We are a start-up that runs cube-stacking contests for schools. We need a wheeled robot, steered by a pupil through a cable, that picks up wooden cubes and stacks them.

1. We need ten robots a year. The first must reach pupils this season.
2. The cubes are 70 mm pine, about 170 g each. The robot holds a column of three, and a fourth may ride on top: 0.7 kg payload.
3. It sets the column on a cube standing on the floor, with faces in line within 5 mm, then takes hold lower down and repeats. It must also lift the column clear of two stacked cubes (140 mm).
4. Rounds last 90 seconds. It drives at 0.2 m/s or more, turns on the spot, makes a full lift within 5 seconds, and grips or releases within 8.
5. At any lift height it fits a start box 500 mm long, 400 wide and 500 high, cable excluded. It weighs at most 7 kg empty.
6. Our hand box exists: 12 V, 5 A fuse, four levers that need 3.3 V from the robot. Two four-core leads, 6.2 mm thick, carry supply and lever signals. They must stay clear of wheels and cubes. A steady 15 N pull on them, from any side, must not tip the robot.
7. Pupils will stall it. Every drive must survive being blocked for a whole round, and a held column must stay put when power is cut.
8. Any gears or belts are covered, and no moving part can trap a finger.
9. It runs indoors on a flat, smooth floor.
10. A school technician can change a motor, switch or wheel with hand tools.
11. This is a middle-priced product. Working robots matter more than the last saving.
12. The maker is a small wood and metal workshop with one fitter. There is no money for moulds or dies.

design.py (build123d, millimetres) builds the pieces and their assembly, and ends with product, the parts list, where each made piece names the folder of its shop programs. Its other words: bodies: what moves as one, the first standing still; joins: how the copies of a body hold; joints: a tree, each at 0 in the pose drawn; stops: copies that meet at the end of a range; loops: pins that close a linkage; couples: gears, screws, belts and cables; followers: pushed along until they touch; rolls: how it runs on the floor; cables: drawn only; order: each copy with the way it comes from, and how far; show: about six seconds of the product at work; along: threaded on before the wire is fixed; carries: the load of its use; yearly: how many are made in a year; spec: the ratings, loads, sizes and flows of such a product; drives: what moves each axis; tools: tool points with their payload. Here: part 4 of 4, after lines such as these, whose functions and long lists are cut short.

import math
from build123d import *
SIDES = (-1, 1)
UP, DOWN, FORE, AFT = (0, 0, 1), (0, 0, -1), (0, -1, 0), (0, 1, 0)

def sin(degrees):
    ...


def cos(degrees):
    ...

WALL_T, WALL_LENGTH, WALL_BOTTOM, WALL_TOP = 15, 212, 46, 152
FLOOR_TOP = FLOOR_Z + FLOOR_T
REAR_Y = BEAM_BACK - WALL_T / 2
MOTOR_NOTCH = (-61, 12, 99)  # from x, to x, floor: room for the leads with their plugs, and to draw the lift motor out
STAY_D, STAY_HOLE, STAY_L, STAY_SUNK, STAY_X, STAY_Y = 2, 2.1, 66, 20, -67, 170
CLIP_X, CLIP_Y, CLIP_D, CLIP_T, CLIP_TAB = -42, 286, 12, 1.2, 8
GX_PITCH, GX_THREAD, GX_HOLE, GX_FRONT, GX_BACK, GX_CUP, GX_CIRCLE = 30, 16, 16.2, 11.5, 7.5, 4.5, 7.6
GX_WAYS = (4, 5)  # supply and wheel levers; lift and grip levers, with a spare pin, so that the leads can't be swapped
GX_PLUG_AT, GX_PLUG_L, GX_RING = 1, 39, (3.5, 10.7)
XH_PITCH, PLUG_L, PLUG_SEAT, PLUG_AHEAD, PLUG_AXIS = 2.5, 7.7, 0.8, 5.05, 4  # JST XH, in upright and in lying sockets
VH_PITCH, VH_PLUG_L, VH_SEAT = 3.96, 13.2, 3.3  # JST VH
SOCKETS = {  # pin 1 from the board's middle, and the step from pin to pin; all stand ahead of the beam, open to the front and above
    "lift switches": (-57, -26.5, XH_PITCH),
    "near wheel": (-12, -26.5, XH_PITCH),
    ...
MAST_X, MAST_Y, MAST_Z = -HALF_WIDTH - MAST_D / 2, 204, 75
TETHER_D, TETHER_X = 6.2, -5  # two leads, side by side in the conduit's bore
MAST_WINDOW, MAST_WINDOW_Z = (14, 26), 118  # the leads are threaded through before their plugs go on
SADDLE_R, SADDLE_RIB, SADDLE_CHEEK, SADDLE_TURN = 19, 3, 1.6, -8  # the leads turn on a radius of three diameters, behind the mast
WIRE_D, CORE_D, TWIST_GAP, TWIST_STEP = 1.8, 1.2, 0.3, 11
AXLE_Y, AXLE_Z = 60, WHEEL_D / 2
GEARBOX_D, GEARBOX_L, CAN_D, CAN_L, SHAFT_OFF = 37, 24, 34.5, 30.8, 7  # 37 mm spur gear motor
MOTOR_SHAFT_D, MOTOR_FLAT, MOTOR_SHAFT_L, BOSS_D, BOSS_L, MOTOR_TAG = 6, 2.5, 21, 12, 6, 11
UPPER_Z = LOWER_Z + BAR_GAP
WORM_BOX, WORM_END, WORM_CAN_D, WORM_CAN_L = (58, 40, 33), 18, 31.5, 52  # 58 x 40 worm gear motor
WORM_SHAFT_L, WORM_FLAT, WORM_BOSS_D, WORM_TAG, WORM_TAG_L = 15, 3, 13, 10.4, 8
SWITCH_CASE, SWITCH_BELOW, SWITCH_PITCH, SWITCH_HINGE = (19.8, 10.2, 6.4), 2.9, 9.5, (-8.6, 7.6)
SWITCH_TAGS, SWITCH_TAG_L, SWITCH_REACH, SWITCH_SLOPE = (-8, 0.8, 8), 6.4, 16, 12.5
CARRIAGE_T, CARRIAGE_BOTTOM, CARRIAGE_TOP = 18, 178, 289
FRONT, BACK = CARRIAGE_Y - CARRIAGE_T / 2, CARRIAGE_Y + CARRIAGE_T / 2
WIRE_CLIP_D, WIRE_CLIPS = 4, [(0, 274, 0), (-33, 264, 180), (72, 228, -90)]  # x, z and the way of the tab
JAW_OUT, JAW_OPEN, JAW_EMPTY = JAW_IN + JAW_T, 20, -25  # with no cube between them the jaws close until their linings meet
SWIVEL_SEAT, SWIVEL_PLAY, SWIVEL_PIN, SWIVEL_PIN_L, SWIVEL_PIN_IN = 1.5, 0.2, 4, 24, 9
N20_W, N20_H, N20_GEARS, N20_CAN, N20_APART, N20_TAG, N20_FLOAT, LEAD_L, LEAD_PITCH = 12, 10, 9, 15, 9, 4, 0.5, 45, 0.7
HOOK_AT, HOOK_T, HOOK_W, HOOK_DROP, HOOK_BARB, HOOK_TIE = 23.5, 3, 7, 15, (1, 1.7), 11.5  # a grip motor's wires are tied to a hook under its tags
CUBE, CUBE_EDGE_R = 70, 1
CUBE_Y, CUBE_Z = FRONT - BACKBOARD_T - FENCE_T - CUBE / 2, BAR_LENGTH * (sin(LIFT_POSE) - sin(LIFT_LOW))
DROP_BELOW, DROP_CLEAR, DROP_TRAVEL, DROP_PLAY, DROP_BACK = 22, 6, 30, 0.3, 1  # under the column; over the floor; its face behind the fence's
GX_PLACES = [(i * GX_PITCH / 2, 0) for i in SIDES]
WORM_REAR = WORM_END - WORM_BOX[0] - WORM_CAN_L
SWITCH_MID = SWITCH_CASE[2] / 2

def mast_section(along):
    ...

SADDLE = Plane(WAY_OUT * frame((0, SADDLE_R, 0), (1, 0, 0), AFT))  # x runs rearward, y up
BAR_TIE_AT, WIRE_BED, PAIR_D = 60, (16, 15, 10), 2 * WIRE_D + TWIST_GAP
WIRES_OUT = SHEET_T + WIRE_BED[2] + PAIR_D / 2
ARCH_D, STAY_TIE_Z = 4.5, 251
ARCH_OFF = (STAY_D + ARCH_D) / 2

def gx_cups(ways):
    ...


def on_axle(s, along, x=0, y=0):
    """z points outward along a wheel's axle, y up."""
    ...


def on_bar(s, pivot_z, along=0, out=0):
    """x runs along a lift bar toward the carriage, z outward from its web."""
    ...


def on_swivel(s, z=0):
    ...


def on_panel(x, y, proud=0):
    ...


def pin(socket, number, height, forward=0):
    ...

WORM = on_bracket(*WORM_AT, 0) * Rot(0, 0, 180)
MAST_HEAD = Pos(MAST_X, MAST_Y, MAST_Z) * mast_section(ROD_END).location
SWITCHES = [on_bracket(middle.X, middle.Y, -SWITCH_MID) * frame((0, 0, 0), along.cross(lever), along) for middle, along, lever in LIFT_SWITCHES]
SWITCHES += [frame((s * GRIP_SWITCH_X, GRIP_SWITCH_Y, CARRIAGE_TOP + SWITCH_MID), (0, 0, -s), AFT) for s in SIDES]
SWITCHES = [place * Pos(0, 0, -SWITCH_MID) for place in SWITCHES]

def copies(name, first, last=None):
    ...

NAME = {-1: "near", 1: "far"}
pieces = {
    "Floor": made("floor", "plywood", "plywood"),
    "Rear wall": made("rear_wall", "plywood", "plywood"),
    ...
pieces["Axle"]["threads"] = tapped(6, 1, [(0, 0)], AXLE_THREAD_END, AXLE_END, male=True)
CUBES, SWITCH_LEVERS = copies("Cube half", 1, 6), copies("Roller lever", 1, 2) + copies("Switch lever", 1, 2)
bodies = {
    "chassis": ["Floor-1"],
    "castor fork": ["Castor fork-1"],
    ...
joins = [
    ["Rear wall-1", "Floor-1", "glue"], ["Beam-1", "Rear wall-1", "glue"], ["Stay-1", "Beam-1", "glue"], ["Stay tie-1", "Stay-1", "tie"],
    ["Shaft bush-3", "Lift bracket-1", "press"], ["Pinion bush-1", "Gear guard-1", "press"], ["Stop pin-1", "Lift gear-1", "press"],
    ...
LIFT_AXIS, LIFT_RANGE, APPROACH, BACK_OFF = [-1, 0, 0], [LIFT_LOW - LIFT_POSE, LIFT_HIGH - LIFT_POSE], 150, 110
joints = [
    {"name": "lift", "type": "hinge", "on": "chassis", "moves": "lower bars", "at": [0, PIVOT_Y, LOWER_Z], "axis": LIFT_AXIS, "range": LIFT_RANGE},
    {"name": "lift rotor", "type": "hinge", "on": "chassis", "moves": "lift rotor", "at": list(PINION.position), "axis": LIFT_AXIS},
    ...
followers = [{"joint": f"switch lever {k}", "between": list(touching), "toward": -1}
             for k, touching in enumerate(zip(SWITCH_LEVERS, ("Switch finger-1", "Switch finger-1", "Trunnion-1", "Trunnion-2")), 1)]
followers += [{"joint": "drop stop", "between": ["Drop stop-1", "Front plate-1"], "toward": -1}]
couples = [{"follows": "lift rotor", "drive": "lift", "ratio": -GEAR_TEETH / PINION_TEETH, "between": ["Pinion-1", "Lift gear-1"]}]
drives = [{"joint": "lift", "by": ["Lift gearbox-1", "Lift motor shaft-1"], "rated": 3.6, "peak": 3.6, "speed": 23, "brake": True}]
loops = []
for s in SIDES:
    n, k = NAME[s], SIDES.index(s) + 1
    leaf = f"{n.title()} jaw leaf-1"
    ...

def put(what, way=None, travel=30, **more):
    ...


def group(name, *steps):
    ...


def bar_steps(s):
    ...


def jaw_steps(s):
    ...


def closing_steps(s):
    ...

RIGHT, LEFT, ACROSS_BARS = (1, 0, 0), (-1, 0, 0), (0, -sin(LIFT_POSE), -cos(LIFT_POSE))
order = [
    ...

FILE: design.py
    put("@board", FORE, 170), put(copies("Post screw", 1, 6), DOWN),  # from the front, with the lift in place
    put("Tether plug-1", path=[[0, 0, 24], [0, 180, 0]]),  # through the window, on the leads of the two sockets
    group("sockets", put("Socket plate-1"), put(["Wheel lead socket-1", "Lift lead socket-1"], FORE), put(copies("Socket nut", 1, 2), AFT)),
    put("@sockets", path=[[0, 14, 0], [0, 0, 120]]), put(copies("Socket plate screw", 1, 2), AFT),
    *[put(plug, path=[[0, 0, 14], [0, -170, 0]]) for plug in ("Carriage plug-1", "Lift motor plug-1")],
    put(["Lift switch plug-1", *copies("Motor plug", 1, 2)], FORE, 110), put("Wall screw-1", LEFT),
    put("Front plate-1", FORE), put(copies("Plate screw", 1, 4), FORE), *bar_steps(-1), *bar_steps(1),
    group("carriage", put("Carriage-1"), put(copies("Pivot bush", 1, 2), LEFT), put(copies("Pivot bush", 3, 4), RIGHT),
          *[put([f"Limit switch-{k}", f"Switch lever-{k}", f"Switch terminals-{k}"], UP) for k in (1, 2)], put(copies("Grip switch screw", 1, 4), UP),
          put(copies("Wire clip", 1, 3), AFT), put(copies("Wire clip screw", 1, 3), AFT),
          *jaw_steps(-1), *jaw_steps(1), put("Back board-1", UP, 260), put("Drop stop-1", FORE, 90), put("Fence-1", FORE, 90),
          put(copies("Back board screw", 1, 4), FORE, 40)),
    put("@carriage", FORE, 60), *closing_steps(-1), *closing_steps(1),
    put(["Wheel lead plug-1", "Lift lead plug-1"], AFT), put("Tether clip-1", UP), put("Clip screw-1", UP),
    put("Mast head-1", MAST_HEAD.z_axis.direction), put("Mast head screw-1", MAST_HEAD.z_axis.direction), put("Wire bed-1", LEFT),
    *[put(ties, in_place="tied") for ties in (copies("Mast tie", 1, 2), copies("Saddle tie", 1, 2), copies("Hook tie", 1, 2), "Bar tie-1", "Stay tie-1")],
    *[step for k in range(3) for step in (group(f"cube {k + 1}", put(CUBES[2 * k]), put(CUBES[2 * k + 1], RIGHT)), put(f"@cube {k + 1}", FORE, 80))],
]

# ---------------------------------------------------------------- wiring

COLOURS = ("red plastic", "black plastic")


def cable(d, finish, *legs):
    """A leg is a body and the points that it carries; the cable runs smoothly through them all."""
    stations = [(body, Vector(point)) for body, *points in legs for point in points]
    chords = [(b - a).normalized() for (_, a), (_, b) in zip(stations, stations[1:])]
    ways = [(a + b).normalized() for a, b in zip([chords[0], *chords], [*chords, chords[-1]])]
    return {"d": d, "finish": finish, "through": [[body, list(point), list(way)] for (body, point), way in zip(stations, ways)]}


def pair(d, apart, twist, *legs):
    """The legs of two cores that run side by side, turning by twist from step to step."""
    cores, across = ([], []), Vector(1, 0, 0.1)
    for body, *points in legs:
        path = Spline(*points)
        steps = max(round(path.length / TWIST_STEP), 1)
        for core in cores:
            core.append([body])
        for k in range(steps + 1):
            way = path % (k / steps)
            across = (across - way * across.dot(way)).normalized().rotate(Axis((0, 0, 0), way), twist)
            for core, i in zip(cores, SIDES):
                core[-1].append(path @ (k / steps) + across * (i * (d + apart) / 2))
    return cores


def twisted(starts, legs, ends):
    """A red and a black wire, each from a leg of its own, twisted along the common legs."""
    return [cable(WIRE_D, colour, start, *core, end) for colour, start, core, end in zip(COLOURS, starts, pair(WIRE_D, TWIST_GAP, 75, *legs), ends)]


def upright_plug(socket, numbers=(1, 2)):
    top = VH_SEAT + VH_PLUG_L if SOCKETS[socket][2] == VH_PITCH else PLUG_SEAT + PLUG_L
    return [("chassis", pin(socket, k, top - 1), pin(socket, k, top + 5)) for k in numbers]


def spot(place, *point):
    return (place * Pos(*point)).position


def on_saddle(degrees, across=0, below=0):
    return spot(MAST_HEAD * SADDLE.location, SADDLE_R * cos(degrees), SADDLE_R * sin(degrees) - below, across)

def tether():
    """Two four-core leads, from the floor up to the mast head, over its saddle, down the bore beside the rod, and across the deck into their plugs."""
    hanging = [(-370, 4), (-324, 10), (-280, 35), (-246, 69), (-205, 126), (-188, 169), (-179, 213), (-170, 263), (-156, 308), (-143, 334)]
    bore = [mast_section(along).origin + (MAST_X + TETHER_X, MAST_Y, MAST_Z) for along in (270, 235, 185, 135, 85)]
    window, half = Vector(MAST_X + TETHER_X, MAST_Y, MAST_WINDOW_Z), TETHER_D / 2
    leads = []
    for i, at in zip(SIDES, reversed(GX_PLACES)):
        plug, clip_y, clip_z = on_panel(*at, GX_PLUG_AT + GX_PLUG_L), CLIP_Y - i * half, FLOOR_TOP + CLIP_T + CLIP_D / 2
        leads.append(cable(TETHER_D, "black rubber", (
            "chassis", *[(x + i * 2.9, MAST_Y + 2 * SADDLE_R + i, z) for x, z in hanging],
            *[on_saddle(0, i * half - aside, below) for aside, below in ((6.5, 18), (3, 12), (0.7, 6))],
            *[on_saddle(a, i * half) for a in range(0, 181, 20)], on_saddle(180, i * half, 6),
            *[point + (i * half, 0, 0) for point in bore], *[window + (i * half, y, z) for y, z in ((0, 20), (6, 4), (19, -5))],
            (-108 + i * 2.8, 246 - i * 1.4, 107), (-91 + i * 2.2, 270 - i * 2.2, 97), *[(CLIP_X + dx, clip_y, clip_z) for dx in (-18, 0, 18)],
            (plug.position.X - 32, clip_y - 2, clip_z + 9), spot(plug, 5, -9, 38), spot(plug, 0, 0, 6), spot(plug, 0, 0, -20))))
    return leads


def socket_wires():
    """From the solder cups of both sockets to the board's tether plug."""
    cups = [spot(on_panel(*at), x, y, z - GX_CUP) for at, ways in zip(GX_PLACES, GX_WAYS) for x, y, z in sorted(gx_cups(ways)[:4], reverse=True)]
    return [cable(WIRE_D, COLOURS[k % 2], ("chassis", cup + (0, 1, 0), cup + (0, -10, 0), Vector(crown) + (0, 22, 8), Vector(crown) + (0, 6, 6), crown, foot))
            for k, (cup, (_, foot, crown)) in enumerate(zip(cups, upright_plug("tether", range(1, 9))))]


def lying_plug(socket, numbers=(1, 2)):
    return [("chassis", pin(socket, k, PLUG_AXIS, PLUG_AHEAD + 3), pin(socket, k, PLUG_AXIS, PLUG_AHEAD + PLUG_L + 2)) for k in numbers]


def wheel_wires(s):
    socket = f"{NAME[s]} wheel"
    x = pin(socket, 1.5, 0)[0]
    way = ("chassis", (x, 77, 90), (0.6 * x + 4 * s, 66, 78), (s * 11, AXLE_Y, 64))
    tags = [on_axle(s, -GEARBOX_L - CAN_L - 5, i * MOTOR_TAG, -SHAFT_OFF) for i in SIDES]
    return twisted(lying_plug(socket), [way], [("chassis", spot(tag, 0, 8, -5), tag.position) for tag in tags])


def through_wall(z):
    """Two points in the rear wall's notch, beside the lift's gearbox."""
    return [(MOTOR_NOTCH[0] + 8, REAR_Y + i * WALL_T / 2, z) for i in SIDES]


def lift_wires():
    way = ("chassis", (-30, 105, 111), (-30, 106, 128), (-35, 107, 140), (-47, 109, 145), (-54, 120, 143), (-53, 140, 142), *through_wall(142),
           (-48, 203, 139), (-50, 227, 128), (-45, 243, 122))
    tags = [WORM * Pos(WORM_REAR - WORM_TAG_L + 1, i * WORM_TAG, -WORM_BOX[2] / 2) for i in SIDES]
    return twisted(upright_plug("lift motor", (1, 3)), [way], [("chassis", spot(tag, -8, 0, -4), tag.position) for tag in tags])


def switch_tag(k, tag, beyond=0, aside=0):
    """The tags are common, normally open and normally closed, in this order."""
    return spot(SWITCHES[k], SWITCH_TAGS[tag], 2 - SWITCH_BELOW - SWITCH_TAG_L - beyond, SWITCH_MID + aside)


def lift_switch_wires():
    """The common and the normally closed tag of each roller switch."""
    wires = []
    for n, (body, foot, mouth) in enumerate(lying_plug("lift switches", range(1, 5))):
        k, core = divmod(n, 2)
        end, (x, y, z) = switch_tag(k, -core), mouth
        risers = [(x + 4, y - 20 + core, 125), (x + 12, end.Y, end.Z - 16)] if k == 0 else []
        wires.append(cable(WIRE_D, COLOURS[core], (body, foot, mouth, (x, y - 11, z + 5), *risers, end + (-12, 0, -3), end)))
    return wires


def along_bar(i, *alongs):
    return ("near upper bar", *[spot(on_bar(-1, UPPER_Z, along, WIRES_OUT), 0, i * PAIR_D / 2, 0) for along in alongs])


def in_clip(k, along):
    x, z, a = WIRE_CLIPS[k]
    return x - along * sin(a), BACK + CLIP_T + WIRE_CLIP_D / 2, z + along * cos(a)


def grip_tags(s):
    """Up through the tie on the hook, which takes all pull and flexing, and on to the tags. This stretch turns with the motor."""
    hook, tag = -HOOK_AT - WIRE_D / 2, SWIVEL_SEAT - N20_GEARS - N20_CAN - 2.5
    return [(f"{NAME[s]} swivel", *[spot(on_swivel(s), hook, i * WIRE_D / 2, -z) for z in (HOOK_DROP - 1, HOOK_TIE - 2)], spot(on_swivel(s), tag, i * N20_TAG, 0)) for i in SIDES]


def grip_wires():
    """Beyond the bar's tie both pairs hang slack: the near pair has 100 of wire for a span of 85 at the highest lift."""
    near = [("chassis", (-67, 115, 109), (-66, 128, 111), (-58, 150, 107), *through_wall(107), (-63, 202, 106), (-82, 220, 97), (-100, 230, 85), (-120, 232, 81), (-143, 228, 87),
             (-166, 220, 105), (-180, 210, 131), (-176, 198, 153), (-156, 184, 164), (-137, 168, 175), (-123, 142, 189)),
            along_bar(-1, 0, 30, BAR_TIE_AT, 90), ("carriage", (-121, -1, 254), (-121, -12, 267), (-119, -13, 280), (-113, -11, 285), (-106, -10, 287))]
    far = [("chassis", (-62, 114, 110), (-60, 128, 118), (-55, 150, 119), *through_wall(118), (-65, 203, 123), (-86, 221, 129), (-105, 229, 130), (-124, 226, 128), (-136, 210, 133),
            (-133, 188, 153), (-123, 160, 175), (-121, 140, 184)),
           along_bar(1, 0, 30, BAR_TIE_AT, 90),
           ("carriage", (-119, 2, 264), (-118, -1, 282), (-111, 1, 294), (-98, 6, 298), (-82, 9, 299), (-66, 8, 300), (-52, 6, 299), (-39, 4, 291), in_clip(1, -8), in_clip(1, 8), (-24, 2, 238),
            (0, 2, 230), (40, 2, 228), in_clip(2, -8), in_clip(2, 8), (94, 0.5, 228), (108, 1, 227), (125, 0, 233), (140, -3, 241), (158, -5, 259), (166, -5, 279), (157, -5, 293),
            (139, -6, 296), (124, -8, 289), (113, -9, 285), (106, -10, 287))]
    return twisted(upright_plug("carriage", (1, 2)), near, grip_tags(-1)) + twisted(upright_plug("carriage", (3, 4)), far, grip_tags(1))


def switch_lead():
    """Four cores in one sheath, which arches from the stay and hangs in a bight behind the carriage: slack for the lowest lift."""
    at_stay, split = (STAY_X + ARCH_OFF, STAY_Y), Vector(in_clip(0, 10))
    sheath = cable(ARCH_D, "#4a3524 plastic",
                   ("chassis", pin("carriage", 6.5, PLUG_SEAT + PLUG_L), pin("carriage", 6.5, PLUG_L + 14), (-62, 117, 122), (-71, 130, 126), (-68, 148, 128), *through_wall(128),
                    (-58, 198, 135), (-57, 208, 153), (-47, 209, 177), (-43, 206, 197), (-49, 191, 220), (-59, 174, 232), (*at_stay, STAY_TIE_Z - 3), (*at_stay, STAY_TIE_Z + 3),
                    (-63, 164, 270), (-61, 150, 283), (-58, 128, 289)),
                   ("carriage", (-42, 62, 264), (-28, 42, 236), (-14, 27, 224), (-4, 14, 232), (0, 6, 249), in_clip(0, -8), split))
    cores = [cable(CORE_D, "blue plastic", ("carriage", split + (s, i, 0), split + (s, i, 4), (3 * s, BACK - 1 + 2 * i, CARRIAGE_TOP + 6 - i), switch_tag(k, tag, 7), switch_tag(k, tag)))
             for k, s in ((2, -1), (3, 1)) for tag, i in ((0, -1), (-1, 1))]
    return [sheath, *cores]


# Rail 12 V, 5 A, from a mains adapter at the operator's hand box, which is left out: a 5 A fuse, a latching stop button that cuts this rail
# and so all drives, and four levers on 10k potentiometers, sprung to the middle. The tether (2 x 4 x 0.75 mm2) ends in two GX16 sockets (5 A),
# wired to J1 of the junction board: 12 V, 0 V and the two wheel levers; the lift and grip levers, 3.3 V and its return.
# Behind the 4 A fuse F1 all drives together take 1.6 A at most. Rail 3.3 V, 20 mA, from U2, feeds the controller U1 and the levers.
# U1 sets each speed from its lever, so the robot can creep up to a cube. It ramps the wheels at 1 m/s2, also through a reversal (7 N at the
# tyres; the castor lifts at 26), and stops a drive whose lever reads a rail. Each motor has a DRV8870 bridge (3.6 A, with its own heat and
# current limits):
#   near wheel motor, 6 ohms:     U3, socket J2 (3 A), twisted pair 0.5 mm2; 0.35 A, 0.3 N m
#   far wheel motor, the same:    U4, socket J3, whose poles the board crosses, as this motor faces the other way
#   lift motor, 2.4 ohms:         U5, socket J4 (3 A), twisted pair; 0.66 A, 3.6 N m at the bars. The closed contact of each roller switch (J5)
#   lies in the bridge's input for its way: pressed, or with a broken wire, it brakes the motor whatever U1 asks
#   grip motors, 60 ohms each:    U6 and U7, socket J6, twisted pairs along the near upper bar. Each closes on the full 12 V at 4 degrees a
#   second, and stalls at 0.075 A, of which 0.027 is friction: its rated 0.03 N m, 65 N in the greased screw, 20 N on the cubes, 0.6 N a fin.
#   It opens with 0.11 A, 0.055 N m, for half a second, at most once in five, then with 0.075 A, until its limit switch (J6, brown lead) brakes it
# There are no encoders: the worm and the screws lock.
cables = [*tether(), *socket_wires(), *wheel_wires(-1), *wheel_wires(1), *lift_wires(), *lift_switch_wires(), *grip_wires(), *switch_lead()]

product = {
    "name": "Tethered cube-stacking robot",
    "yearly": 10,
    "pieces": pieces, "bodies": bodies, "joins": joins, "joints": joints, "loops": loops, "couples": couples, "followers": followers, "drives": drives,
    "stops": [*[{"joint": "lift", "at": end, "between": ["Stop pin-1", "Lift bracket-1"]} for end in LIFT_RANGE],
              *[{"joint": "drop stop", "at": end, "between": ["Drop stop-1", "Back board-1"]} for end in (0, DROP_TRAVEL)]],
    "rolls": {"along": FORE, "wheels": [["near wheel", "Tyre-1"], ["far wheel", "Tyre-2"], ["castor wheel", "Castor wheel-1"]]},
    "tools": [{"on": "Back board-1", "at": [0, CUBE_Y, CUBE_Z + 1.5 * CUBE], "payload_kg": 0.7}],
    "carries": [{"on": ["Jaw board-1", "Jaw board-2"], "newtons": 7}],
    "cables": cables,
    "order": order,
    "show": [
        {"move": {"roll": APPROACH}, "seconds": 0.9},
        {"move": {"lift": LIFT_RANGE[0]}, "seconds": 1.4},
        {"move": {"near jaw": JAW_OPEN, "far jaw": JAW_OPEN}, "seconds": 0.7},
        {"move": {"roll": APPROACH - BACK_OFF, "cubes": BACK_OFF}, "seconds": 0.8},
        {"move": {"roll": APPROACH, "cubes": 0}, "seconds": 0.8},
        {"move": {"near jaw": 0, "far jaw": 0}, "seconds": 0.7},
        {"move": {"lift": 0, "roll": 0}, "seconds": 1.4},
    ],
    "spec": {"grams": 5400, "volts": 12,
             "loads": [{"joint": "lift", "newton_metres": 3.6}, *[{"joint": f"{n} jaw", "newton_metres": 1} for n in NAME.values()],
                       {"on": "Mast head-1", "newtons": 15, "way": LEFT, "at": list(on_saddle(0))}]},
}
